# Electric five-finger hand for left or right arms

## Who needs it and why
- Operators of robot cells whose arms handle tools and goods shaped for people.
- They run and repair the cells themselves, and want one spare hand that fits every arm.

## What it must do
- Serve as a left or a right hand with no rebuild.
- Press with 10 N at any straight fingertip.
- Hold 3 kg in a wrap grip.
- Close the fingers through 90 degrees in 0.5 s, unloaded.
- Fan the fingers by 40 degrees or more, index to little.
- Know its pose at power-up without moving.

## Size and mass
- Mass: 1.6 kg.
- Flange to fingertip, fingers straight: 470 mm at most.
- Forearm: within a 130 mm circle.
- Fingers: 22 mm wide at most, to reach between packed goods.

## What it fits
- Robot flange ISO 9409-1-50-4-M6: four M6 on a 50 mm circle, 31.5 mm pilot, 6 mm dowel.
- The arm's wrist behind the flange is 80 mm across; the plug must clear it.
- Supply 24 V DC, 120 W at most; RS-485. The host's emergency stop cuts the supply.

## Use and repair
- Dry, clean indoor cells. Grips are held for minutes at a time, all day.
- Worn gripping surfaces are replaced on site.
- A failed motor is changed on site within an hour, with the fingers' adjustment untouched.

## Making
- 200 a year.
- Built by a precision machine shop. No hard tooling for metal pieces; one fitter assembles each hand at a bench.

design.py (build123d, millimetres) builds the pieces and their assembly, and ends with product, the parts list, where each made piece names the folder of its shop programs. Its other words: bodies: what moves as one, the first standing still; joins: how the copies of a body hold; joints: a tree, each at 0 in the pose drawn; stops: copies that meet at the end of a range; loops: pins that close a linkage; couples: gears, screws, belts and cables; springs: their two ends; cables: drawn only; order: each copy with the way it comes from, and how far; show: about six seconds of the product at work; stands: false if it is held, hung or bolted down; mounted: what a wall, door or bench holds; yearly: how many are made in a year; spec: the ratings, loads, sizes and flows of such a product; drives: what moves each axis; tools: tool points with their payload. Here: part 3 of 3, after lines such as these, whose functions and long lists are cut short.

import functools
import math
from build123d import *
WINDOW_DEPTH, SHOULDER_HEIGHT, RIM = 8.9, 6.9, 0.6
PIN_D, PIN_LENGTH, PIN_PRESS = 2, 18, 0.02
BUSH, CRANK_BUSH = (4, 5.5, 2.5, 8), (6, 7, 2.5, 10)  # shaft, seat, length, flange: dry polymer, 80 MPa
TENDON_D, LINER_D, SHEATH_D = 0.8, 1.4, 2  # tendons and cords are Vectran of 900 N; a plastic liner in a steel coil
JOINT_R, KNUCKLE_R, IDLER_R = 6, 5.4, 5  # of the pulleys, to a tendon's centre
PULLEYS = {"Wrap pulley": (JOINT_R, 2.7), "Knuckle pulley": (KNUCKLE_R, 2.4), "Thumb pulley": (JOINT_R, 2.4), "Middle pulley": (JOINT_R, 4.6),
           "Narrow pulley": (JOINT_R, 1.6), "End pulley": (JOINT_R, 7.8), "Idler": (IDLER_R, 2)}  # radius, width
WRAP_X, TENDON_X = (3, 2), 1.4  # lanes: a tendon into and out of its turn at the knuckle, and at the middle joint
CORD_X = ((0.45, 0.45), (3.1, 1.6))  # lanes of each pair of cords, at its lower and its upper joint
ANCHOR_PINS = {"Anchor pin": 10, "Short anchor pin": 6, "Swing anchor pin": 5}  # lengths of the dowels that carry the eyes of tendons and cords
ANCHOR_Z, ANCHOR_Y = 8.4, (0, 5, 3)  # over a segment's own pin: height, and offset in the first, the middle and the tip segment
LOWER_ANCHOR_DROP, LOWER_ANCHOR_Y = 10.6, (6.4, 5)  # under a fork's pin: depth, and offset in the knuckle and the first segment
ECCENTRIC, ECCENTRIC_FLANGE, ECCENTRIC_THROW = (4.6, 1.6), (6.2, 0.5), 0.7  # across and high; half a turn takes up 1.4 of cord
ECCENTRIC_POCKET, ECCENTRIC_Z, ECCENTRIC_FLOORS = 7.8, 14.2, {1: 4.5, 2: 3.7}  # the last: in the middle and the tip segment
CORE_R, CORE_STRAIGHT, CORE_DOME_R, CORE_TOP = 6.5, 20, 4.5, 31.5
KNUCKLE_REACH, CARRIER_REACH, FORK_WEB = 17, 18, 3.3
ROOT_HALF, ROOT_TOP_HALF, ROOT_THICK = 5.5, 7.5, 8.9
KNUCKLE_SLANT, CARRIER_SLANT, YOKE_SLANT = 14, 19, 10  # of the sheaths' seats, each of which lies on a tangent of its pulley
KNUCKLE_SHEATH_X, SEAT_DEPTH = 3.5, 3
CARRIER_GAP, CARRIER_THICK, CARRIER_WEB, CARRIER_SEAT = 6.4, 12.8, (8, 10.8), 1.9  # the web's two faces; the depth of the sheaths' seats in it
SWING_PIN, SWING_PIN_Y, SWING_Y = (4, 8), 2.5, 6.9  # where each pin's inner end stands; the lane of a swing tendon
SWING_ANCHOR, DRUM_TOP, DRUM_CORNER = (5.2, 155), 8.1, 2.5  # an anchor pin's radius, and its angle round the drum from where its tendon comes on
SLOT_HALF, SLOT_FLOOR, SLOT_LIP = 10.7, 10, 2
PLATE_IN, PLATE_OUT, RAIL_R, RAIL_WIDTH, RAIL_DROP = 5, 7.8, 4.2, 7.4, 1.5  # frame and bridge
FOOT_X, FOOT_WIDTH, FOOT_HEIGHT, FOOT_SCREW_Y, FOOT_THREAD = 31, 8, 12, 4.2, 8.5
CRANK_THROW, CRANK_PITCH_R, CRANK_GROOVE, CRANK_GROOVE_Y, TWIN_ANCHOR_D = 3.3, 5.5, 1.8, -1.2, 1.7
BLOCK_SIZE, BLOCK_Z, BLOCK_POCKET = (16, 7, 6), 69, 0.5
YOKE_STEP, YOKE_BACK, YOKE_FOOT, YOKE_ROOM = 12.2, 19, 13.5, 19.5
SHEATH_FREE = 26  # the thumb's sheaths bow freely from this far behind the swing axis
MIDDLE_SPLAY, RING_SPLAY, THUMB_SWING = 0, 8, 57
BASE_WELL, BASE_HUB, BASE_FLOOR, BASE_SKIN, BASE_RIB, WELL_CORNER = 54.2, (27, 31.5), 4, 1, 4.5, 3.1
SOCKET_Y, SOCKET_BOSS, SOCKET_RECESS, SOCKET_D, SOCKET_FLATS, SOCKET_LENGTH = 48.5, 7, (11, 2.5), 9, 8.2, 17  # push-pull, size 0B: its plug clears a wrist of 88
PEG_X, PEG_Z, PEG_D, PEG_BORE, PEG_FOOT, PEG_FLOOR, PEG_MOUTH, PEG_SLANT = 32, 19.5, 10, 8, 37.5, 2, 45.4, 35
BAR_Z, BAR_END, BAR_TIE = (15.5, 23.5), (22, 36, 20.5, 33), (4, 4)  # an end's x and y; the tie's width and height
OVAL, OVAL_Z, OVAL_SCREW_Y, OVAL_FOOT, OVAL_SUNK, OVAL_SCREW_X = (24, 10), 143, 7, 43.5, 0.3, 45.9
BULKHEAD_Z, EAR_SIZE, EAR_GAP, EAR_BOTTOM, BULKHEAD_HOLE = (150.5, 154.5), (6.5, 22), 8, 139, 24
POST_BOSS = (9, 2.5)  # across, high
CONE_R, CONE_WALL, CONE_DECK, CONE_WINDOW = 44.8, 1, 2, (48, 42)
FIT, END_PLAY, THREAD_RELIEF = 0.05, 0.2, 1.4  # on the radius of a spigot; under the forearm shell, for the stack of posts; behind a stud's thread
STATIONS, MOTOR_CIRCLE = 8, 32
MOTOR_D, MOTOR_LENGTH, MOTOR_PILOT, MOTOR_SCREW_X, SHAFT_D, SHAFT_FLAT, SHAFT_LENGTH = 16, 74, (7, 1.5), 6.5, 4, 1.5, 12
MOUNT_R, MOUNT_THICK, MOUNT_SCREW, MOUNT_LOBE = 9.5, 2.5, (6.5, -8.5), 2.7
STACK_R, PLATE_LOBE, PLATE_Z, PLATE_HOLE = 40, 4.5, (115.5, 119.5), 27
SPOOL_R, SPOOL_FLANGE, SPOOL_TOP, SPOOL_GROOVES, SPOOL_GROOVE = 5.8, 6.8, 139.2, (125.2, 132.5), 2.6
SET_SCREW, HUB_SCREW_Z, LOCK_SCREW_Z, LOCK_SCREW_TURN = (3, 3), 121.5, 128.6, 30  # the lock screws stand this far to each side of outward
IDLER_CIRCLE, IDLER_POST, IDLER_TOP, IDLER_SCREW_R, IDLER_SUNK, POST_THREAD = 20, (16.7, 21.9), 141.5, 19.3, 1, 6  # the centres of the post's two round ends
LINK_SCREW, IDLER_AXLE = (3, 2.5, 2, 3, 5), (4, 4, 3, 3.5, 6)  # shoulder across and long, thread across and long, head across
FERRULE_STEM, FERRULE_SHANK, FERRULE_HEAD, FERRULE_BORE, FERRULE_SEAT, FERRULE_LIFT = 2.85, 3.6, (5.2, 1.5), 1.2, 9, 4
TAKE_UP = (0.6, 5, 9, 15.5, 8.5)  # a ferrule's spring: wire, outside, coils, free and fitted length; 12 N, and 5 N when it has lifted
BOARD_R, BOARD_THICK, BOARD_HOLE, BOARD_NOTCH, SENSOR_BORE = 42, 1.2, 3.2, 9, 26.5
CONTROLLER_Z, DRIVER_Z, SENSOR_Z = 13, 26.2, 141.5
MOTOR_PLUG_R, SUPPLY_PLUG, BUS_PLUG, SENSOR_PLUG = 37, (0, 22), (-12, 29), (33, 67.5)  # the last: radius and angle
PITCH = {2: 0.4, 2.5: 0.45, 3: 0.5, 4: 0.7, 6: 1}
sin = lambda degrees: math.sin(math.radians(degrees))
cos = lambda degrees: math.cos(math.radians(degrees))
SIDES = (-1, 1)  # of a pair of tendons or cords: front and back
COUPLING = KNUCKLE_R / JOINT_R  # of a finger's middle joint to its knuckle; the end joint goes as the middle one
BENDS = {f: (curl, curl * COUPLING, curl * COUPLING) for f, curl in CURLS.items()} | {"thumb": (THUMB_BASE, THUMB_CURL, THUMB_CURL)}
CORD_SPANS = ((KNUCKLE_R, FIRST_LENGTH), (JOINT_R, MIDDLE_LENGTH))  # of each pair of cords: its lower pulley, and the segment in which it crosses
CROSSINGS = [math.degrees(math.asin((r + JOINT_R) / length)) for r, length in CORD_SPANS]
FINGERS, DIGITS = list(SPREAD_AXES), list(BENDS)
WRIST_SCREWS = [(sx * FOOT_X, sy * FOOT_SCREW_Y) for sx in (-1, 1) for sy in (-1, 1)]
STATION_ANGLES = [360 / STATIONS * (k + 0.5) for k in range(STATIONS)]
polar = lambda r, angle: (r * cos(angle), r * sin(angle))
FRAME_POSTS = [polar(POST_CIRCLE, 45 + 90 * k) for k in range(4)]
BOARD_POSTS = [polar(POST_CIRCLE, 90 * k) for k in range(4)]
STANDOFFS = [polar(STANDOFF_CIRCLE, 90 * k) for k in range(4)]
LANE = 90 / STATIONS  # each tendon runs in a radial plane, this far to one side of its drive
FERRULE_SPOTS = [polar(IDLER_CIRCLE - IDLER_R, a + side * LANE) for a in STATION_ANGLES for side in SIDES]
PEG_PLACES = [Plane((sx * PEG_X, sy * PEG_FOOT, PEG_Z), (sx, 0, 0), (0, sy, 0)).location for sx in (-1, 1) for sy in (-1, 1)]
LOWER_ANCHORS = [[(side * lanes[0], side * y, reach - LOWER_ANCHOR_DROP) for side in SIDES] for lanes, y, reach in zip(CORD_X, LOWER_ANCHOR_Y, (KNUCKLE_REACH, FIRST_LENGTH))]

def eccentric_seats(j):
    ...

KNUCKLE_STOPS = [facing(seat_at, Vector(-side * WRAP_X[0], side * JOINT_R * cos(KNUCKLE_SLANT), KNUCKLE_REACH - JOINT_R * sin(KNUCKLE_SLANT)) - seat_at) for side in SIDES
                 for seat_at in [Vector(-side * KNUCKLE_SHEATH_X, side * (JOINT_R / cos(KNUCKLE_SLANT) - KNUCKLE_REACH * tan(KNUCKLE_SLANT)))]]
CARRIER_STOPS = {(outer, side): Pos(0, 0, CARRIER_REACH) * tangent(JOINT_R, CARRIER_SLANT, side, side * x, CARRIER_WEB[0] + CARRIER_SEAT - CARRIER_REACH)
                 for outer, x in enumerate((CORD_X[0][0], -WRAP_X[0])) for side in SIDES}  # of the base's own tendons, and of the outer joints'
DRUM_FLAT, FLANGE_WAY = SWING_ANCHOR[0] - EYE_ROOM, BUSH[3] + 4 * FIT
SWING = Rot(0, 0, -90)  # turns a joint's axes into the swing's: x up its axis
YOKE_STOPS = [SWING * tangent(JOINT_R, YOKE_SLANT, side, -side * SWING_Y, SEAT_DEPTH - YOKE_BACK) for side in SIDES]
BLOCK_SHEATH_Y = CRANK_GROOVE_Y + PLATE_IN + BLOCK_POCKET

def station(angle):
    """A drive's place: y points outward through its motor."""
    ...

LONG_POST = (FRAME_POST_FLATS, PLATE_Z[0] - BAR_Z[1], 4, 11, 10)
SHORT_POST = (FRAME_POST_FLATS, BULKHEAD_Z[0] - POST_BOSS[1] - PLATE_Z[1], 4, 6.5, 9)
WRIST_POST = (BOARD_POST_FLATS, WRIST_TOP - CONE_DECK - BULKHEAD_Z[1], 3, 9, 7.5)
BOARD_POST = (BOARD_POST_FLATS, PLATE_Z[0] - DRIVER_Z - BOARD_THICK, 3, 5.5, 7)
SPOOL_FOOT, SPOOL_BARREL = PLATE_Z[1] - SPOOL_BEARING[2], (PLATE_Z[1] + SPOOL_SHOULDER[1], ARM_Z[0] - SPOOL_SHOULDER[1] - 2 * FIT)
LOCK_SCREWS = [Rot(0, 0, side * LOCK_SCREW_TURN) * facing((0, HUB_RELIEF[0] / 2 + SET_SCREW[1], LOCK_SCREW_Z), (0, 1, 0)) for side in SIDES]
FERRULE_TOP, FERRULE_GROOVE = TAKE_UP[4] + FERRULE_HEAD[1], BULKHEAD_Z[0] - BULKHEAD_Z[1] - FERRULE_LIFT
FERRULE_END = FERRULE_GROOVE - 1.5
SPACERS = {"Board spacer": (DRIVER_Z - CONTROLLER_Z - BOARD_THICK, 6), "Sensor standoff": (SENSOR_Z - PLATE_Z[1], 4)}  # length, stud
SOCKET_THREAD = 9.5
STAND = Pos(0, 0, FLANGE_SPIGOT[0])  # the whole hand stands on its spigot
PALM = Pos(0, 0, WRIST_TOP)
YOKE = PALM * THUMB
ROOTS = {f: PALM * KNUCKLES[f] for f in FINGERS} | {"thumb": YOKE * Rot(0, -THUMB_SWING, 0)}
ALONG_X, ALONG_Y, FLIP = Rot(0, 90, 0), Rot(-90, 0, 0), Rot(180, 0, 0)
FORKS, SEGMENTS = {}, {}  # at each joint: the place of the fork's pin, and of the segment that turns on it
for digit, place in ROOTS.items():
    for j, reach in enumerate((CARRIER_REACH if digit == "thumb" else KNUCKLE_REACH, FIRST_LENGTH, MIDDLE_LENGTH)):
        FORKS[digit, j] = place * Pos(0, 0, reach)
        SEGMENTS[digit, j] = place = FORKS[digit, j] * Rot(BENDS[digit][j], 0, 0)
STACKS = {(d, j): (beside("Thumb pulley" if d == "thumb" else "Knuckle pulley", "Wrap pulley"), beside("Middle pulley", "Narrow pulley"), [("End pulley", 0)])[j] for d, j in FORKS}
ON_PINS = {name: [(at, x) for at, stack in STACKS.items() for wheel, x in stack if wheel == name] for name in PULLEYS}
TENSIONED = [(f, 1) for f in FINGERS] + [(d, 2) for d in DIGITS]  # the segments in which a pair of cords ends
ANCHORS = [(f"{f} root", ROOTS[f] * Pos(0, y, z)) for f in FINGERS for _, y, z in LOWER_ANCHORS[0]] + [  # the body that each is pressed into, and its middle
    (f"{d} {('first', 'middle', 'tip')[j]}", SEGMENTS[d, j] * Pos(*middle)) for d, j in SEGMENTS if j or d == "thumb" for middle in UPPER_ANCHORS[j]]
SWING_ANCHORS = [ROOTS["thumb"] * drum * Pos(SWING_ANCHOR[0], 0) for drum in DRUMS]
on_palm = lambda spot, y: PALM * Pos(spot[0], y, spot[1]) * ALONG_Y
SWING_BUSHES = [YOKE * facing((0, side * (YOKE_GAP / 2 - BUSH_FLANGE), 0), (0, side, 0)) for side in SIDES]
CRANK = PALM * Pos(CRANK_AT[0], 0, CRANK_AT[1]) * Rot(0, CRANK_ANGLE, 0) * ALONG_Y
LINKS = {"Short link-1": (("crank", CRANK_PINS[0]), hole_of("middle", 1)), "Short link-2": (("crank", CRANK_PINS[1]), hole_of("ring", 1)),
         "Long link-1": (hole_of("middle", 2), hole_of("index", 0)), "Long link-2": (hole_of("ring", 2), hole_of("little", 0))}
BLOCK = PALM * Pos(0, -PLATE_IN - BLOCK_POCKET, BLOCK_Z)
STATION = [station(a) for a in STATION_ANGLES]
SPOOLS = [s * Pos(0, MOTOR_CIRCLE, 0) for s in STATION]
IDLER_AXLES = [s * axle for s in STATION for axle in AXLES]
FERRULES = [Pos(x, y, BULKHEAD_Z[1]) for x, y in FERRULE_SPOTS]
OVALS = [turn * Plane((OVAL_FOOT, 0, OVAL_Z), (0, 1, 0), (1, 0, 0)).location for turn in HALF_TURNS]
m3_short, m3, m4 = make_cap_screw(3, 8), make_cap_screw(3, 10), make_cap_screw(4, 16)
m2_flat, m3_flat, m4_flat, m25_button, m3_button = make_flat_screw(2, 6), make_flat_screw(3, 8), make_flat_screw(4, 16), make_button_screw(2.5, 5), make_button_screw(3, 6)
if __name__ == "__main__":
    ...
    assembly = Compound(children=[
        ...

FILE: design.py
        *[Pos(x, y, CONTROLLER_Z) * FLIP * m3_button for x, y in BOARD_POSTS],  # Board screw
        *[Pos(x, y, SENSOR_Z + BOARD_THICK) * m3_button for x, y in STANDOFFS],  # Sensor screw
        *[Pos(x, y, BAR_Z[0] + END_PLAY) * FLIP * m4_flat for x, y in FRAME_POSTS],  # Foot screw
        *[at * Pos(0, 0, PEG_FLOOR) * m4 for at in PEG_PLACES],  # Peg screw
        *[at * Pos(side * OVAL_SCREW_Y, 0, OVAL_SCREW_X - OVAL_FOOT) * m3_flat for at in OVALS for side in (-1, 1)],  # Oval screw
    ])
    assembly.move(STAND)


# ---- Bodies, joints and drives
def spot(place, point=(0, 0, 0)):
    return [round(v, 3) for v in (STAND * place * Pos(*point)).position]


def way(place, direction):
    return [round(v, 4) for v in ((place * Pos(*direction)).position - place.position).normalized()]


def copies(piece, numbers):
    return [f"{piece}-{n}" for n in (range(1, numbers + 1) if isinstance(numbers, int) else numbers)]


def hinge(name, on, moves, place, axis, travel=None):
    return {"name": name, "type": "hinge", "on": on, "moves": moves, "at": spot(place), "axis": way(place, axis)} | ({"range": travel} if travel else {})


def put(*names, way=(0, 0, 1), travel=30):
    return {"put": list(names), "from": list(way), "travel": travel}


LIMBS, PIECES, PADS = ("root", "first", "middle", "tip"), ("First segment", "Middle segment", "Tip segment"), ("Long band", "Short band", "Tip cap")
JOINT_NAMES, BEND_LIMIT, SWING_LIMIT, CRANK_LIMIT = ("knuckle", "middle joint", "end joint"), 90, 90, 18
# The thumb's base bends 28 toward the fingers wherever the thumb opposes them, from 55 of swing on either face. Nearer the palm's plane it lies in its slot,
# and the controller narrows the range with the swing: 10 at 30, and 5 at 0. Away from the fingers it bends 60, and 40 at the full swing.
THUMB_BASE_LIMITS = (-60, 28)
SPREAD_LIMITS = {"index": 9, "middle": 4, "ring": 4, "little": 9}  # what the crank and links give: a fan of 12 to 45 degrees
UP, DOWN, FRONT, BACK = (0, 0, 1), (0, 0, -1), (0, -1, 0), (0, 1, 0)
bodies, joints, joins, couples, loops, stops, coil_springs, groups = {"frame": []}, [], [], [], [], [], [], []
root_of = lambda i: f"Knuckle-{i + 1}" if i < len(FINGERS) else "Thumb carrier-1"
anchors_in = lambda body: [f"Anchor pin-{n}" for n, (owner, _) in enumerate(ANCHORS, 1) if owner == body]

for i, digit in enumerate(DIGITS):
    bodies[f"{digit} root"] = [root_of(i), *anchors_in(f"{digit} root")]
    joins += [[name, root_of(i), "press"] for name in anchors_in(f"{digit} root")]
    for j in range(3):
        bodies[f"{digit} {LIMBS[j + 1]}"] = [f"{PIECES[j]}-{i + 1}", f"{PADS[j]}-{i + 1}"]
    for j in (2, 1, 0):
        at, n, parent, child = (digit, j), 3 * i + j + 1, f"{digit} {LIMBS[j]}", f"{digit} {LIMBS[j + 1]}"
        (piece, pad), holder, bushes = bodies[child][:2], bodies[parent][0], copies("Joint bush", (2 * n - 1, 2 * n))
        limits = THUMB_BASE_LIMITS if at == ("thumb", 0) else (-BEND_LIMIT, BEND_LIMIT)
        joints.append(hinge(f"{digit} {JOINT_NAMES[j]}", parent, child, FORKS[at], (1, 0, 0), [round(limit - BENDS[digit][j], 1) for limit in limits]))
        wheels = [f"{name}-{ON_PINS[name].index((at, x)) + 1}" for name, x in STACKS[at]]
        tensioners = [(f"{name}-{2 * TENSIONED.index(at) + k}", side) for name in ("Cord eccentric", "Cord screw") for k, side in enumerate(SIDES, 1) if at in TENSIONED]
        loose = list(zip(copies("Short anchor pin", (2 * i + 1, 2 * i + 2)), SIDES)) * (j == 0)
        bodies[parent] += [f"Joint pin-{n}", f"Joint sleeve-{n}", *wheels]  # the pulleys turn freely, greased, on the sleeve, as the idlers do on their axles
        bodies[child] += [*bushes, *anchors_in(child), *(name for name, _ in tensioners + loose)]
        joins += [[f"Joint pin-{n}", holder, "press"], [pad, piece, "snap" if j == 2 else "press"], *([name, piece, "press"] for name in bushes + anchors_in(child))]
        steps = [{"put": [piece]}, *(put(name, way=way(SEGMENTS[at], (side, 0, 0)), travel=15) for name, side in [*zip(bushes + anchors_in(child), 2 * SIDES), *loose]),
                 *(put(name, way=way(SEGMENTS[at], (0, -side, 0)), travel=10) for name, side in tensioners), put(pad, way=way(SEGMENTS[at], UP if j == 2 else DOWN)),
                 *(put(name, way=way(SEGMENTS[at], DOWN), travel=20) for name in wheels), put(f"Joint sleeve-{n}", way=way(FORKS[at], (1, 0, 0)), travel=20)]
        if j < 2:
            steps += [put(f"@{digit} {LIMBS[j + 2]}", way=way(SEGMENTS[at], UP), travel=35), put(f"Joint pin-{n + 1}", way=way(FORKS[at], (1, 0, 0)), travel=22)]
        groups.append({"group": child, "steps": steps})
        lead = int(digit == "thumb")
        if j > lead:  # by the crossed cords, whose lengths don't change with the other joints
            couples.append({"follows": f"{digit} {JOINT_NAMES[j]}", "drive": f"{digit} {JOINT_NAMES[lead]}", "ratio": 1 if lead else COUPLING, "cable": True})
    steps = [{"put": [root_of(i)]}, *(put(name, way=way(ROOTS[digit], (1, 0, 0)), travel=15) for name in anchors_in(f"{digit} root")),
             *(put(f"Swing anchor pin-{n}", way=way(at, UP), travel=8) for n, at in enumerate(SWING_ANCHORS, 1) if digit == "thumb"),
             put(f"@{digit} first", way=way(ROOTS[digit], UP), travel=35), put(f"Joint pin-{3 * i + 1}", way=way(ROOTS[digit], (1, 0, 0)), travel=22)]
    if digit in FINGERS:
        shaft = f"Spread shaft-{i + 1}"
        bodies[f"{digit} root"].append(shaft)
        joins.append([shaft, root_of(i), "press"])
        joints.append(hinge(f"{digit} spread", "frame", f"{digit} root", ROOTS[digit], BACK, [-SPREAD_LIMITS[digit], SPREAD_LIMITS[digit]]))
        steps.append(put(shaft, way=BACK, travel=20))
    groups.append({"group": digit, "steps": steps})

bodies["thumb root"] += [*copies("Swing pin", 2), *copies("Swing anchor pin", 2)]
bodies["crank"] = ["Spread crank-1", "Crank clip-1"]
joints += [hinge("thumb swing", "frame", "thumb root", YOKE, FRONT, [-SWING_LIMIT - THUMB_SWING, SWING_LIMIT - THUMB_SWING]),
           hinge("spread", "frame", "crank", CRANK, UP, [-CRANK_LIMIT, CRANK_LIMIT])]
for k, (link, ((driver, a), (follower, b))) in enumerate(LINKS.items()):
    name = f"{follower.split()[0]} link"
    bodies[name] = [link]
    bodies[driver].append(f"Shoulder screw-{2 * k + 1}")
    bodies[follower].append(f"Shoulder screw-{2 * k + 2}")
    joints.append(hinge(name, driver, name, on_palm(a, PLATE_IN + 1), UP))
    loops.append({"between": [name, follower], "at": spot(on_palm(b, PLATE_IN + 1)), "axis": list(BACK)})
joins += [*([name, "Thumb carrier-1", "press"] for name in [*copies("Swing pin", 2), *copies("Swing anchor pin", 2)]), *([name, "Thumb yoke-1", "press"] for name in copies("Swing bush", 2)),
          *([name, "Palm frame-1", "press"] for name in [*copies("Spread bush", 4), *copies("Crank bush", 2), *copies("Wrist dowel", 2)]),
          *([name, "Knuckle bridge-1", "press"] for name in copies("Spread bush", (5, 6, 7, 8))),
          ["Crank clip-1", "Spread crank-1", "snap"], ["Front pad-1", "Front shell-1", "glue"], ["Rear pad-1", "Rear shell-1", "glue"],  # wear parts, peeled off to reach the shells' screws
          *([name, "Forearm shell-1", "glue"] for name in copies("Light window", 2)), *([name, "Driver board-1", "solder"] for name in copies("Stacking socket", 2))]

# Each gearmotor gives 1.1 N m (1.6 at peak) and 83 rpm unloaded. Idler (0.95), sheath (0.92) and the digit's bushes (0.93) pass eight tenths of the work on.
# The spread needs only 0.36 N m at its crank for 0.3 N m at each finger, and runs on half the current to spare the knuckles' tails.
# The four sheaths that cross the thumb's swing turn 160 degrees in all at its end, and pass only 0.8. Their liners are of greased acetal, which yields at 62 MPa, in place
# of PTFE: on a radius of 10 the tendon presses with 23 MPa, and 33 at peak.
MOTOR_RATED, MOTOR_PEAK, MOTOR_SPEED, PATH_EFFICIENCY, SPREAD_CURRENT = 1.1, 1.6, 500, 0.8, 0.5
OVER_SWING, OVER_SWING_EFFICIENCY = ("thumb knuckle", "thumb middle joint"), 0.7
CURL_R = JOINT_R * (1 + COUPLING)  # tendon for each radian of a knuckle: from end to end of its range a spool turns 354 degrees
DRIVEN = [("little knuckle", CURL_R), ("spread", CRANK_PITCH_R), ("index knuckle", CURL_R), ("thumb knuckle", JOINT_R),
          ("thumb middle joint", JOINT_R), ("thumb swing", JOINT_R), ("middle knuckle", CURL_R), ("ring knuckle", CURL_R)]
drives = []
for k, (joint, r) in enumerate(DRIVEN):
    name, pair = f"{joint} spool", (2 * k + 1, 2 * k + 2)
    gain = (OVER_SWING_EFFICIENCY if joint in OVER_SWING else PATH_EFFICIENCY) * r / SPOOL_R * (SPREAD_CURRENT if joint == "spread" else 1)
    bodies[name] = [*(f"{piece}-{k + 1}" for piece in ("Gearmotor shaft", "Spool hub", "Hub screw", "Spool", "Spool magnet")), *copies("Lock screw", pair), *copies("Spool bearing inner ring", pair)]
    joins += [[f"Spool magnet-{k + 1}", f"Spool-{k + 1}", "glue"], *([f"Spool bearing inner ring-{n}", f"{half}-{k + 1}", "press"] for n, half in zip(pair, ("Spool hub", "Spool")))]
    joints.append(hinge(name, "frame", name, SPOOLS[k] * Pos(0, 0, SPOOL_BARREL[0]), UP))
    couples.append({"follows": name, "drive": joint, "ratio": r / SPOOL_R, "cable": True})
    drives.append({"joint": joint, "by": [f"Gearmotor-{k + 1}", f"Gearmotor shaft-{k + 1}"], "rated": round(MOTOR_RATED * gain, 2),
                   "peak": round(MOTOR_PEAK * gain, 2), "speed": min(230, round(MOTOR_SPEED * SPOOL_R / r)), "brake": False})
    if joint == "thumb middle joint":  # a differential: these tendons go round the thumb's base, so the controller turns their spool by the sum of both bends, times the same ratio
        drives[-1]["with"] = "thumb knuckle"
for n, at in enumerate(FERRULES, 1):
    name, (piece, clip) = f"ferrule {n}", (f"Ferrule-{n}", f"Ferrule clip-{n}")
    bodies[name] = [piece, clip]
    joins += [[clip, piece, "snap"], [f"Idler bush-{n}", f"Idler-{n}", "press"]]
    joints.append({"name": name, "type": "slide", "on": "frame", "moves": name, "at": spot(at), "axis": list(UP), "range": [0, FERRULE_LIFT], "holds_by": "load"})
    stops += [{"joint": name, "at": 0, "between": [piece, "Bulkhead-1"]}, {"joint": name, "at": FERRULE_LIFT, "between": [clip, "Bulkhead-1"]}]
    coil_springs.append({"copy": f"Ferrule spring-{n}", "from": ["frame", spot(at)], "to": [name, spot(at, (0, 0, TAKE_UP[4]))]})


# ---- Tendons and cords
# A tendon's tail is knotted at a mark, dropped into its notch from outside, and wound on by turning the spool: 1.3 turns stay on at least, which leave the knot 105 N.
# To take up what has bedded in, a key holds the spool with its lock screws loose while the motor winds the hub until both ferrules sit; the zero is then stored again.
# A cord is drawn to 20 N by its eccentric, with the band or cap rolled back.
EYE_R, EYE_THROAT = (PIN_D + TENDON_D) / 2, 4.5  # to the strand's centre round a pin; from the pin to where the eye's legs meet


def through(body, place, point=(0, 0, 0), direction=UP):
    return [body, spot(place, point), way(place, direction)]


def wrap(place, links, bend, r, side, start, end, lanes):
    """Round the pulley at place. Angles count from that side toward its top; the last turns with the second link."""
    sweep, points = end + side * bend - start, []
    count = math.ceil(sweep / 60)
    for k in range(count + 1):
        turn, x = 90 - 90 * side + side * (start + sweep * k / count), lanes[0] + (lanes[-1] - lanes[0]) * k / count
        points.append(through(links[2 * k > count], place, (x, *polar(r, turn)), (0, *polar(side, turn + 90))))
    return points


def at_joint(digit, j, *words):
    return wrap(FORKS[digit, j], [f"{digit} {limb}" for limb in LIMBS[j:j + 2]], BENDS[digit][j], *words)


def leaves_at(r, y, z):
    """How far a strand lies on its pulley, with the joint straight, on its way over to an anchor y beyond the middle and z from the pin."""
    return 90 + math.degrees(math.atan(y / z) - math.acos(r / math.hypot(y, z)))


def eye(body, place, toward, r=EYE_R, throat=EYE_THROAT):
    """From its throat round the z axis of place and back. The throat lies toward that angle from x."""
    place, leg = place * Rot(0, 0, toward), math.degrees(math.acos(r / throat))
    turns = [through(body, place, (*polar(r, turn), 0), (*polar(1, turn + 90), 0)) for turn in (leg, 90 + leg / 2, 180, 270 - leg / 2, -leg)]
    return [through(body, place, (throat, 0, 0), (-1, 0, 0)), *turns, through(body, place, (throat, 0, 0), (1, 0, 0))]


def on_anchor(body, place, anchor, heading):
    """An eye on an anchor pin along x, for a strand that comes on that heading, counted from y toward z."""
    return eye(body, place * Plane(anchor, (0, 1, 0), (1, 0, 0)).location, heading + 180)


def along_digit(digit, side, slant):
    """A tendon from the knuckle's pulley to its eye in the middle segment."""
    end = leaves_at(JOINT_R, ANCHOR_Y[1], ANCHOR_Z)
    return [*at_joint(digit, 0, JOINT_R, side, -slant, 360, [-side * x for x in WRAP_X]), *at_joint(digit, 1, JOINT_R, side, 0, end, [-side * TENDON_X]),
            *on_anchor(f"{digit} middle", SEGMENTS[digit, 1], (-side * TENDON_X, -side * ANCHOR_Y[1], ANCHOR_Z), 90 + side * end)]


def cord(digit, j, side):
    """From its eye under joint j, across the segment, round an anchor pin beyond the next joint, and up to its eye on the eccentric."""
    r, y, (lower, upper), far, place = CORD_SPANS[j][0], ANCHOR_Y[j + 1], CORD_X[j], f"{digit} {LIMBS[j + 2]}", SEGMENTS[digit, j + 1]
    start, end = leaves_at(r, LOWER_ANCHOR_Y[j], LOWER_ANCHOR_DROP), leaves_at(JOINT_R + EYE_R, y, ANCHOR_Z)
    low_eye = on_anchor(f"{digit} {LIMBS[j]}", (ROOTS[digit], SEGMENTS[digit, 0])[j], LOWER_ANCHORS[j][side > 0], side * start - 90)
    round_anchor = lambda t, on=1: through(far, place, (0, -side * (y + EYE_R * cos(t)), ANCHOR_Z - EYE_R * sin(t)), (0, -side * on * sin(t), on * cos(t)))
    groove, rise = (ECCENTRIC[1] - ECCENTRIC_FLANGE[1]) / 2, ECCENTRIC_Z - ANCHOR_Z
    last = -2 * math.degrees(math.atan((y + EYE_R - ECCENTRIC_FLOORS[j + 1] - groove) / rise))
    high_eye = eye(far, place * eccentric_seats(j + 1)[side > 0] * Pos(ECCENTRIC_THROW, 0, groove), 90, (ECCENTRIC[0] + TENDON_D) / 2, rise)[1:-1]
    return [*([body, at, [-v for v in along]] for body, at, along in low_eye[::-1]), *at_joint(digit, j, r, -side, -start, CROSSINGS[j], [side * lower]),
            *at_joint(digit, j + 1, JOINT_R, side, -CROSSINGS[j], end, [side * upper, side * CORD_X[0][1]]),
            *map(round_anchor, (end, (end + last) / 2, last)), *high_eye, round_anchor(last, -1)]


def to_thumb_base(side):
    """Off the middle pulley of the thumb's base on a tangent, to its eye in the first segment."""
    end, lane = leaves_at(JOINT_R, ANCHOR_Y[0], ANCHOR_Z), side * CORD_X[0][0]
    return [*at_joint("thumb", 0, JOINT_R, side, -CARRIER_SLANT, end, [lane]), *on_anchor("thumb first", SEGMENTS["thumb", 0], (lane, 0, ANCHOR_Z), 90 + side * end)]


def to_swing_anchor(side):
    """Round the carrier's drum and the corner of its flat, to the eye on its anchor pin."""
    corner, r = (DRUM_FLAT - DRUM_CORNER, JOINT_R - TENDON_D / 2 - DRUM_CORNER), DRUM_CORNER + TENDON_D / 2  # the corner's centre: along the drum's x, and from its axis
    back = math.degrees(math.acos(corner[0] / corner[1]))
    run = (SWING_ANCHOR[0] - corner[0], corner[1] * sin(back))
    toward = 180 - math.degrees(math.atan2(run[1], run[0]) + math.asin(r / math.hypot(*run)))
    return [*wrap(YOKE * SWING, ("frame", "thumb root"), THUMB_SWING, JOINT_R, side, -YOKE_SLANT, SWING_ANCHOR[1] - back, [-side * SWING_Y]),
            *eye("thumb root", SWING_ANCHORS[side > 0] * Pos(0, 0, SWING_Y - CARRIER_THICK / 2), toward)]


def from_spool(k, side):
    """Off the spool, under the idler and straight up through the ferrule."""
    z, n, lane = SPOOL_GROOVES[side > 0], 2 * k + (side > 0), station(STATION_ANGLES[k] + side * LANE)
    return [through(f"{DRIVEN[k][0]} spool", SPOOLS[k], (-side * SPOOL_R * cos(LANE), -SPOOL_R * sin(LANE), z), (side * sin(LANE), -cos(LANE), 0)),
            *(through("frame", lane, (0, IDLER_CIRCLE - IDLER_R * sin(t), z + IDLER_R - IDLER_R * cos(t)), (0, -cos(t), sin(t))) for t in (0, 45, 90)),
            *(through(f"ferrule {n + 1}", FERRULES[n], (0, 0, up)) for up in (FERRULE_END, FERRULE_TOP - FERRULE_SEAT))]


# The PTFE-lined sheaths run from ferrule to seat in long bows, to keep their friction and the pressure on their liners low.
PALM_WAYS = {  # where a sheath passes round the yoke, the block, the frame or another sheath, and its heading there
    ("index knuckle", -1): [((-7.3, 5.4, 41), (-0.35, -0.2, 1)), ((-22.3, 0, 66), (-0.5, -0.15, 1))],
    ("index knuckle", 1): [((-7, 3.2, 40), (-0.3, -0.2, 1)), ((-26.8, -2.4, 68), (-0.8, -0.1, 1))],
    ("middle knuckle", -1): [((-9.2, -1.6, 64), (-0.1, -0.05, 1))], ("middle knuckle", 1): [((-10.3, -0.6, 55), (-0.15, -0.05, 1))],
    ("ring knuckle", 1): [((11.5, -3, 64), (-0.15, 0.05, 1))], ("little knuckle", -1): [((30.8, -1.5, 57), (0.25, -0.05, 1))],
    ("thumb swing", 1): [((-8, -8.5, -1), (-0.3, 0.35, 1))]}


def palm_way(*points):
    return [through("frame", PALM, point, direction) for point, direction in points]


def beyond_wrist(k, side):
    """A sheath's way through the palm to its seat, and the bare tendon's way on from there."""
    joint = DRIVEN[k][0]
    digit, sheath = joint.split()[0], palm_way(*PALM_WAYS.get((joint, side), ()))
    along = lambda body, stop, *heights: [through(body, stop, (0, 0, z)) for z in heights]
    if digit in FINGERS:
        body, stop = f"{digit} root", ROOTS[digit] * KNUCKLE_STOPS[side > 0]
        return sheath + along(body, stop, -ROOT_HALF, 0), [*along(body, stop, 0, KNUCKLE_REACH - WINDOW_DEPTH + 1), *along_digit(digit, side, KNUCKLE_SLANT)]
    if joint == "spread":
        x = -side * CRANK_PITCH_R
        sheath += [through("frame", BLOCK, (x, BLOCK_SHEATH_Y, z)) for z in (-BLOCK_SIZE[2] / 2 - 1, SEAT_DEPTH - BLOCK_SIZE[2] / 2)]
        turns = [through("crank", CRANK, (x * cos(t), -CRANK_PITCH_R * sin(t), CRANK_GROOVE_Y), (side * sin(t), -cos(t), 0)) for t in (0, 45, 85)]
        return sheath, [sheath[-1], through("frame", BLOCK, (x, BLOCK_SHEATH_Y, BLOCK_SIZE[2] / 2)), *turns]
    if joint == "thumb swing":
        stop = YOKE * YOKE_STOPS[side > 0]
        return sheath + along("frame", stop, -SEAT_DEPTH - 1, 0), [*along("frame", stop, 0, YOKE_BACK - SLOT_FLOOR - 2), *to_swing_anchor(side)]
    outer = joint == "thumb middle joint"
    stop, lane = ROOTS["thumb"] * CARRIER_STOPS[outer, side], (-side * 1.1 * outer, side * (1.05 if outer else 3.1), -SHEATH_FREE)
    sheath = [through("frame", YOKE, lane), *along("thumb root", stop, -CARRIER_SEAT, 0)]
    return sheath, [*along("thumb root", stop, 0, 1), *(along_digit("thumb", side, CARRIER_SLANT) if outer else to_thumb_base(side))]


cables = [{"d": TENDON_D, "finish": "light grey plastic", "through": cord(digit, j, side)} for digit in DIGITS for j in range(digit == "thumb", 2) for side in SIDES]
for k in range(STATIONS):
    for side in SIDES:
        n, lower, (sheath, upper) = 2 * k + (side > 0), from_spool(k, side), beyond_wrist(k, side)
        x, y = FERRULE_SPOTS[n]
        wrist = palm_way(((x + 2.5, y / 1.7, -CONE_DECK), (0.14, -y / 70, 1))) if DRIVEN[k][0] in OVER_SWING else []
        sheath = [lower[-1], through(f"ferrule {n + 1}", FERRULES[n], (0, 0, FERRULE_TOP + 1)), *wrist, *sheath]
        cables += [{"d": TENDON_D, "finish": "light grey plastic", "through": lower + sheath[1:] + upper[1:]}, {"d": SHEATH_D, "finish": "stainless steel", "through": sheath},
                   {"d": LINER_D, "finish": "white plastic", "through": upper[:2]}]  # the liner, where it stands out of its coil

# ---- Electrics
# 24 V, 5 A peak: from the host, whose emergency stop cuts it, by the supply socket and two PTFE wires of AWG 22 (0.34 mm2, 7 A: the largest that its 0.7 contacts take)
# to the controller board (5 A time-lag fuse, and a surge clamp that blows it on reversed leads), then up the keyed stacking headers.
# On the driver board eight H-bridges DRV8870 (3.6 A) with shunts each feed one gear motor (0.7 A, chopped at 1 A) by a six-wire ribbon that also carries 3.3 V and both encoder lines.
# The controller keeps the motors' sum under 5 A. Holding at the rated torque a motor loses 2 W, which plate, posts and shell carry off: 30 K with all eight.
# 3.3 V, 0.4 A: from the controller board's step-down converter. RS-485: two wires from the supply socket to the controller board, where a TVS array SM712 clamps both at the plug.
# The sensor board's eight spool angle sensors and two status lamps reach the controller by an eight-wire lead and the stacking headers. There are no brakes and no fan.
# No spool turns as much as once, so its sensor gives the joints' angles at power-up. The motors' encoders serve the speed loops.
FRAME = Location()
DRIVER_TOP, SENSOR_TOP, SOCKET_TOP = DRIVER_Z + BOARD_THICK, SENSOR_Z + BOARD_THICK, SOCKET_RECESS[1] + SOCKET_LENGTH
wire = lambda d, finish, *points, place=FRAME: {"d": d, "finish": finish, "through": [through("frame", place, *point) for point in points]}
cables += [wire(1.2, "grey plastic", ((0, MOTOR_CIRCLE, PLATE_Z[0] - MOUNT_THICK - MOTOR_LENGTH), DOWN), ((0, MOTOR_PLUG_R, DRIVER_TOP), DOWN), place=s) for s in STATION]
for side, colour in zip(SIDES, ("black plastic", "red plastic")):  # each lead is 120 long and loops up the shell's wall, so that the hand can be lifted off its base to reach the plugs
    under, low, up = CONTROLLER_Z - 2.6, BASE_SKIN + 4, SOCKET_TOP + 38
    cables.append(wire(1.3, colour, ((1.3, SOCKET_Y + side, SOCKET_TOP), UP), ((11, SOCKET_Y - 1.5 + side, up), (1, -0.2, 0)), ((21, SOCKET_Y - 5 + side, under + 5), DOWN),
                       ((12, SOCKET_Y - 7 + side, low), (-1, 0, 0)), ((8 + side, SOCKET_Y - 13, under - 2), (-0.6, -1, 0.2)), ((SUPPLY_PLUG[0] + side * 2.5, SUPPLY_PLUG[1], under), FRONT)))
    cables.append(wire(0.9, "white plastic", ((-1.3, SOCKET_Y + side, SOCKET_TOP), UP), ((-11, SOCKET_Y - 1.5 + side, up), (-1, -0.2, 0)), ((-22, SOCKET_Y - 5 + side, under + 5), DOWN),
                       ((-17, SOCKET_Y - 6 + side, low), (1, -0.4, 0)), ((BUS_PLUG[0] + side * 0.6, BUS_PLUG[1], under + 0.5), FRONT)))
cables.append(wire(2.6, "grey plastic", ((0, SENSOR_PLUG[0] - 2, SENSOR_TOP + 2), FRONT), ((3.5, 20.5, SENSOR_TOP + 1.5), (0.45, -1, -0.1)), ((5.2, 13.5, SENSOR_TOP + 0.2), (0, -1, -0.3)),
                   ((0, 0, SENSOR_TOP - 16), DOWN), ((0, 0, DRIVER_TOP), DOWN), place=station(SENSOR_PLUG[1])))

machined = lambda folder, material, finish: {"folder": folder, "material": material, "finish": finish}
AL, AL7 = "aluminium 6061-T6", "aluminium 7075-T6"
SILVER, BLACK, DARK = "aluminium", "black anodised aluminium", "#3c3b45 rubber"
MADE = {(AL, SILVER): ["Base plate", "Forearm shell", "Bulkhead", "Wrist cone", "Oval insert", "Palm frame", "Knuckle bridge", "Front shell", "Rear shell", "Sheath block",
                       "Motor plate", "Motor mount", "Foot bar", "Long post", "Short post", "Board post"],
        (AL7, SILVER): ["Knuckle", "Thumb carrier", *PIECES, "Cord eccentric", "Spool", "Spread crank", "Idler post", "Ferrule", "Wrist post", *PULLEYS],
        (AL7, BLACK): ["Thumb yoke"], (AL, BLACK): ["Shell peg"], ("silicone", DARK): [*PADS, "Front pad", "Rear pad"], ("acetal (POM)", "#2c2b32 plastic"): ["Dark ring"],
        ("acrylic", "white plastic"): ["Light window"], ("stainless steel 420", "stainless steel"): ["Joint sleeve"], ("alloy steel 42CrMo4", "blackened steel"): ["Spool hub"],
        ("stainless steel 304", "stainless steel"): ["Short link", "Long link"], ("spring steel", "steel"): ["Ferrule spring"],
        ("FR4", "green plastic"): ["Controller board", "Driver board", "Sensor board"]}
thread = lambda male, d, z0, z1, x=0, pitch=None: {"male": male, "d": d, "pitch": pitch or PITCH[d], "from": [x, 0, z0], "to": [x, 0, z1]}
GEARMOTOR = "gear motor 16 mm, coreless 24 V 14 W, four-stage planetary gearbox 186:1, with encoder"
pieces = {name: machined(name.lower().replace(" ", "_"), *kind) for kind, names in MADE.items() for name in names}
# Cap screws are of grade 12.9. Screws and studs go in with medium threadlocker.
pieces |= {name: {"bought": size} for name, size in {
    "Joint pin": "ISO2338 2x18", "Swing pin": "ISO2338 4x8", "Spread shaft": "ISO2338 4x16", "Wrist dowel": "ISO2338 3x6", "Crank clip": "DIN6799 5", "Ferrule clip": "DIN6799 1.9",
    "Spool magnet": "MAGNET 6x2", "Cord screw": "ISO7380 M2.5x5", "Hub screw": "ISO4026 M3x3", "Wrist screw": "ISO4762 M3x10", "Shell screw": "ISO4762 M2x8",
    "Seam screw": "ISO4762 M2x16", "Frame screw": "ISO4762 M2.5x8", "Yoke screw": "ISO4762 M3x10", "Motor screw": "ISO10642 M2x6", "Mount screw": "ISO4762 M2.5x6",
    "Idler screw": "ISO4762 M3x8", "Board screw": "ISO7380 M3x6", "Sensor screw": "ISO7380 M3x6", "Foot screw": "ISO10642 M4x16", "Peg screw": "ISO4762 M4x16",
    "Oval screw": "ISO10642 M3x8"}.items()}
pieces |= {name: {**pieces[name], "finish": "zinc steel"} for name in ("Seam screw", "Oval screw")}
pieces |= {name: {"bought": f"ISO2338 {PIN_D}x{length}"} for name, length in ANCHOR_PINS.items()}
pieces |= {f"{use} bush": {"bought": "flanged polymer plain bush {} x {} x {}, flange {}".format(*size), "material": "PA6-GF30", "finish": "dark grey plastic"}
           for use, size in (("Joint", BUSH), ("Spread", BUSH), ("Swing", BUSH), ("Idler", BUSH), ("Crank", CRANK_BUSH))}
pieces |= {f"Spool bearing {ring} ring": {"bought": "ball bearing MR128ZZ 8x12x3.5", "material": "steel", "finish": "steel", "grams": 0.5} for ring in ("outer", "inner")}
pieces |= {name: {"bought": f"hardened shoulder screw {across} x {shoulder}, M{d}", "material": "steel", "finish": "steel", "threads": [thread(True, d, 0, -length)]}
           for name, (across, shoulder, d, length, _) in (("Shoulder screw", LINK_SCREW), ("Idler axle", IDLER_AXLE))}
pieces |= {name: {"bought": f"hexagon spacer M3 x {length:g}, male-female", "material": "aluminium", "finish": SILVER, "threads": [thread(False, 3, 0, 6), thread(True, 3, length, length + stud_length)]}
           for name, (length, stud_length) in SPACERS.items()}
pieces |= {
    "Gearmotor": {"bought": GEARMOTOR, "finish": "steel", "grams": 78, "threads": [thread(False, 2, 0, -5, side * MOTOR_SCREW_X) for side in (-1, 1)]},
    "Gearmotor shaft": {"bought": GEARMOTOR, "finish": "steel", "grams": 2},
    "Lock screw": {"bought": "cup-point set screw M3 x 3, ISO 4029", "material": "steel", "finish": "blackened steel", "threads": [thread(True, SET_SCREW[0], 0, -SET_SCREW[1])]},
    "Stacking socket": {"bought": "socket strip 2 x 15, pitch 2.54, with a keying plug in way 30", "finish": "black plastic", "grams": 2},
    "Supply socket": {"bought": "keyed push-pull panel socket, size 0B, 4 poles, 24 V 7 A", "finish": "nickel", "grams": 5, "threads": [thread(True, SOCKET_D, 0, SOCKET_THREAD, pitch=0.6)]},
    "Socket nut": {"bought": "panel nut M9 x 0.6", "material": "brass", "finish": "nickel", "threads": [thread(False, SOCKET_D, 0, 2, pitch=0.6)]}}
for name, (_, length, size, stud_length, depth) in (("Long post", LONG_POST), ("Short post", SHORT_POST), ("Board post", BOARD_POST), ("Wrist post", WRIST_POST)):
    pieces[name]["threads"] = [thread(True, size, length + THREAD_RELIEF, length + stud_length), thread(False, size, 0, depth)]
pieces["Palm frame"]["threads"] = [{"male": False, "d": 3, "pitch": PITCH[3], "from": [x, y, 0], "to": [x, y, FOOT_THREAD]} for x, y in WRIST_SCREWS]
for name, d, spots, (low, high) in (("Bulkhead", 4, FRAME_POSTS, (BULKHEAD_Z[0] - POST_BOSS[1], BULKHEAD_Z[1])), ("Motor plate", 3, BOARD_POSTS, PLATE_Z)):
    pieces[name]["threads"] = [{"male": False, "d": d, "pitch": PITCH[d], "from": [x, y, low], "to": [x, y, high]} for x, y in spots]

# ---- Order of assembly
PAST_THUMB = [[0, -24, 0], [120, 0, 0]]
groups.append({"group": "thumb in yoke", "steps": [
    {"put": ["Thumb yoke-1"]}, *(put(f"Swing bush-{n}", way=way(at, DOWN), travel=5) for n, at in enumerate(SWING_BUSHES, 1)), put("@thumb", way=way(ROOTS["thumb"], UP)),
    *(put(f"Swing pin-{n}", way=way(at, UP), travel=15) for n, at in enumerate(SWING_BUSHES, 1))]})
groups.append({"group": "bridge", "steps": [{"put": ["Knuckle bridge-1"]}, put(*copies("Spread bush", (5, 6, 7, 8)), way=FRONT, travel=10)]})
groups.append({"group": "hand", "steps": [
    {"put": ["Palm frame-1"]}, put(*copies("Spread bush", 4), "Crank bush-1", way=BACK, travel=20), put("Crank bush-2", way=FRONT, travel=10), put(*copies("Wrist dowel", 2), way=DOWN, travel=10),
    put("Spread crank-1", way=BACK), put("Crank clip-1", way=way(CRANK, (-1, 0, 0)), travel=12), put("Sheath block-1", way=BACK), put("Frame screw-4", way=FRONT, travel=15),
    *(put(f"@{f}", way=BACK, travel=120) for f in FINGERS[::-1]), put("@bridge", way=BACK), put(*copies("Frame screw", 3), way=BACK, travel=15),
    put(*LINKS, way=BACK, travel=15), put(*copies("Shoulder screw", 8), way=BACK, travel=15),
    {"put": ["@thumb in yoke"], "path": [[-20, 0, -8], [-100, 0, 0]]}, put(*copies("Yoke screw", 2), way=FRONT, travel=15)]})
groups.append({"group": "wrist", "steps": [{"put": ["Wrist cone-1"]}, put("@hand", travel=20), put(*copies("Wrist post", 4), way=DOWN, travel=60)]})

groups.append({"group": "upper half", "steps": [
    {"put": ["Bulkhead-1"]}, put(*copies("Ferrule spring", 2 * STATIONS), travel=15), put(*copies("Ferrule", 2 * STATIONS), travel=25),
    *(put(f"Ferrule clip-{n}", way=way(Location(), (x, y, 0)), travel=6) for n, (x, y) in enumerate(FERRULE_SPOTS, 1)), put(*copies("Short post", 4), way=DOWN, travel=20),
    put("Dark ring-1", travel=10), put("@wrist", travel=20), put(*copies("Wrist screw", 4), way=DOWN, travel=25)]})
for k in range(STATIONS):
    pair = (2 * k + 1, 2 * k + 2)
    groups += [{"group": f"idler {n}", "steps": [{"put": [f"Idler-{n}"]}, put(f"Idler bush-{n}", way=way(IDLER_AXLES[n - 1], DOWN), travel=5)]} for n in pair]
    groups.append({"group": f"idlers {k + 1}", "steps": [
        {"put": [f"Idler post-{k + 1}"]}, *(put(name, way=way(IDLER_AXLES[n - 1], UP), travel=12) for n in pair for name in (f"@idler {n}", f"Idler axle-{n}"))]})
    groups.append({"group": f"spool {k + 1}", "steps": [
        {"put": [f"Spool hub-{k + 1}"]}, put(f"Spool-{k + 1}", travel=10), put(f"Spool magnet-{k + 1}", travel=5),
        *(put(f"Lock screw-{n}", way=way(SPOOLS[k] * screw, UP), travel=8) for n, screw in zip(pair, LOCK_SCREWS)),
        *(put(f"Spool bearing outer ring-{n}", f"Spool bearing inner ring-{n}", way=end, travel=8) for n, end in zip(pair, (DOWN, UP)))]})
    groups.append({"group": f"motor {k + 1}", "steps": [
        {"put": [f"Gearmotor-{k + 1}", f"Gearmotor shaft-{k + 1}"]}, put(f"Motor mount-{k + 1}", travel=15), put(*copies("Motor screw", pair), travel=15)]})
groups.append({"group": "drives", "steps": [
    {"put": ["Motor plate-1"]}, *(put(f"@{group} {k + 1}", travel=25) for group in ("spool", "idlers") for k in range(STATIONS)), put(*copies("Idler screw", STATIONS), way=DOWN, travel=15),
    put(*copies("Sensor standoff", 4), travel=25), put("Sensor board-1", travel=10), put(*copies("Sensor screw", 4), travel=10)]})
groups.append({"group": "driver", "steps": [{"put": ["Driver board-1"]}, put(*copies("Stacking socket", 2), way=DOWN, travel=10)]})
groups.append({"group": "shell", "steps": [{"put": ["Forearm shell-1"]}, put("Light window-1", way=FRONT, travel=5), put("Light window-2", way=BACK, travel=5)]})
groups.append({"group": "base", "steps": [{"put": ["Base plate-1"]}, put("Supply socket-1", way=DOWN, travel=25), put("Socket nut-1", travel=15)]})
order = [*groups, {"put": ["@upper half"]}, put("@drives", way=DOWN, travel=40), put(*copies("Long post", 4), way=DOWN, travel=90),  # the tendons are wound here, on spools that still turn by hand
         *(step for k, at in enumerate(SPOOLS) for step in (put(f"@motor {k + 1}", way=DOWN, travel=100), put(*copies("Mount screw", (2 * k + 1, 2 * k + 2)), way=DOWN, travel=100),
                                                           put(f"Hub screw-{k + 1}", way=way(at, BACK), travel=15))), put(*copies("Board post", 4), way=DOWN, travel=90),
         put("@driver", way=DOWN, travel=45), put(*copies("Board spacer", 4), way=DOWN, travel=45), put(*copies("Foot bar", 2), way=DOWN), put(*copies("Foot screw", 4), way=DOWN, travel=20),
         put("Controller board-1", way=DOWN), put(*copies("Board screw", 4), way=DOWN), put("@shell", way=DOWN, travel=160), put("@base", way=DOWN),
         *(put(f"{name}-{k + 1}", way=way(at, UP), travel=25) for k, at in enumerate(PEG_PLACES) for name in ("Shell peg", "Peg screw")),
         *(put(*names, way=way(at, UP), travel=15) for k, at in enumerate(OVALS) for names in ([f"Oval insert-{k + 1}"], copies("Oval screw", (2 * k + 1, 2 * k + 2)))),
         {"put": ["Front shell-1"], "path": PAST_THUMB}, put(*copies("Shell screw", 3), way=FRONT, travel=20), {"put": ["Front pad-1"], "path": PAST_THUMB},
         put("Rear shell-1", way=BACK), put(*copies("Shell screw", (4, 5, 6)), *copies("Seam screw", 2), way=BACK, travel=25), put("Rear pad-1", way=BACK)]


def posed(curls, swing, base, outer, spread=0):
    """The drives' values for angles that are counted from straight."""
    return {f"{f} knuckle": angle - BENDS[f][0] for f, angle in zip(FINGERS, curls)} | {
        "thumb swing": swing - THUMB_SWING, "thumb knuckle": base - BENDS["thumb"][0], "thumb middle joint": outer - BENDS["thumb"][1], "spread": spread}


product = {
    "name": "Left-right five-finger tendon hand", "yearly": 200, "pieces": pieces, "bodies": bodies, "joins": joins, "joints": joints, "loops": loops,
    "couples": couples, "drives": drives, "stops": stops, "springs": coil_springs, "cables": cables, "order": order,
    "tools": [{"on": "Palm frame-1", "at": spot(PALM, (0, -45, 85)), "payload_kg": 3},
              *({"on": f"Tip cap-{i + 1}", "at": spot(SEGMENTS[d, 2], (0, 0, CORE_TOP)), "payload_kg": 0.5} for i, d in enumerate(DIGITS))],
    "stands": False, "mounted": ["Base plate-1"],
    "show": [{"move": posed((5, 8, 5, 0), 45, -35, 0, CRANK_LIMIT), "seconds": 1},
             {"move": posed((5, 8, 5, 0), 70, -10, 55), "seconds": 1},
             {"move": posed((5, 8, 5, 0), 85, -20, 0), "seconds": 0.8},
             {"move": posed((28, 58, 62, 55), 85, 3, 10, -10), "seconds": 1.2},
             {"move": posed((5, 8, 5, 0), 45, 0, 0), "seconds": 0.8},
             {"move": posed((-5, -5, -5, -5), -45, 0, 0), "seconds": 0.8},
             {"move": posed((-28, -50, -55, -58), -85, 3, 10), "seconds": 1.2},
             {"move": posed((5, 8, 5, 0), 45, 0, 0), "seconds": 1},
             {"move": {drive["joint"]: 0 for drive in drives}, "seconds": 1}],
    "spec": {"grams": 1600, "volts": 24, "watts": 120, "mates": [["Base plate-1", "PCD 50"]],
             "loads": [{"on": "Tip segment-2", "newtons": 10, "way": way(SEGMENTS["middle", 2], BACK), "at": spot(SEGMENTS["middle", 2], (0, 0, CORE_TOP))}]}}
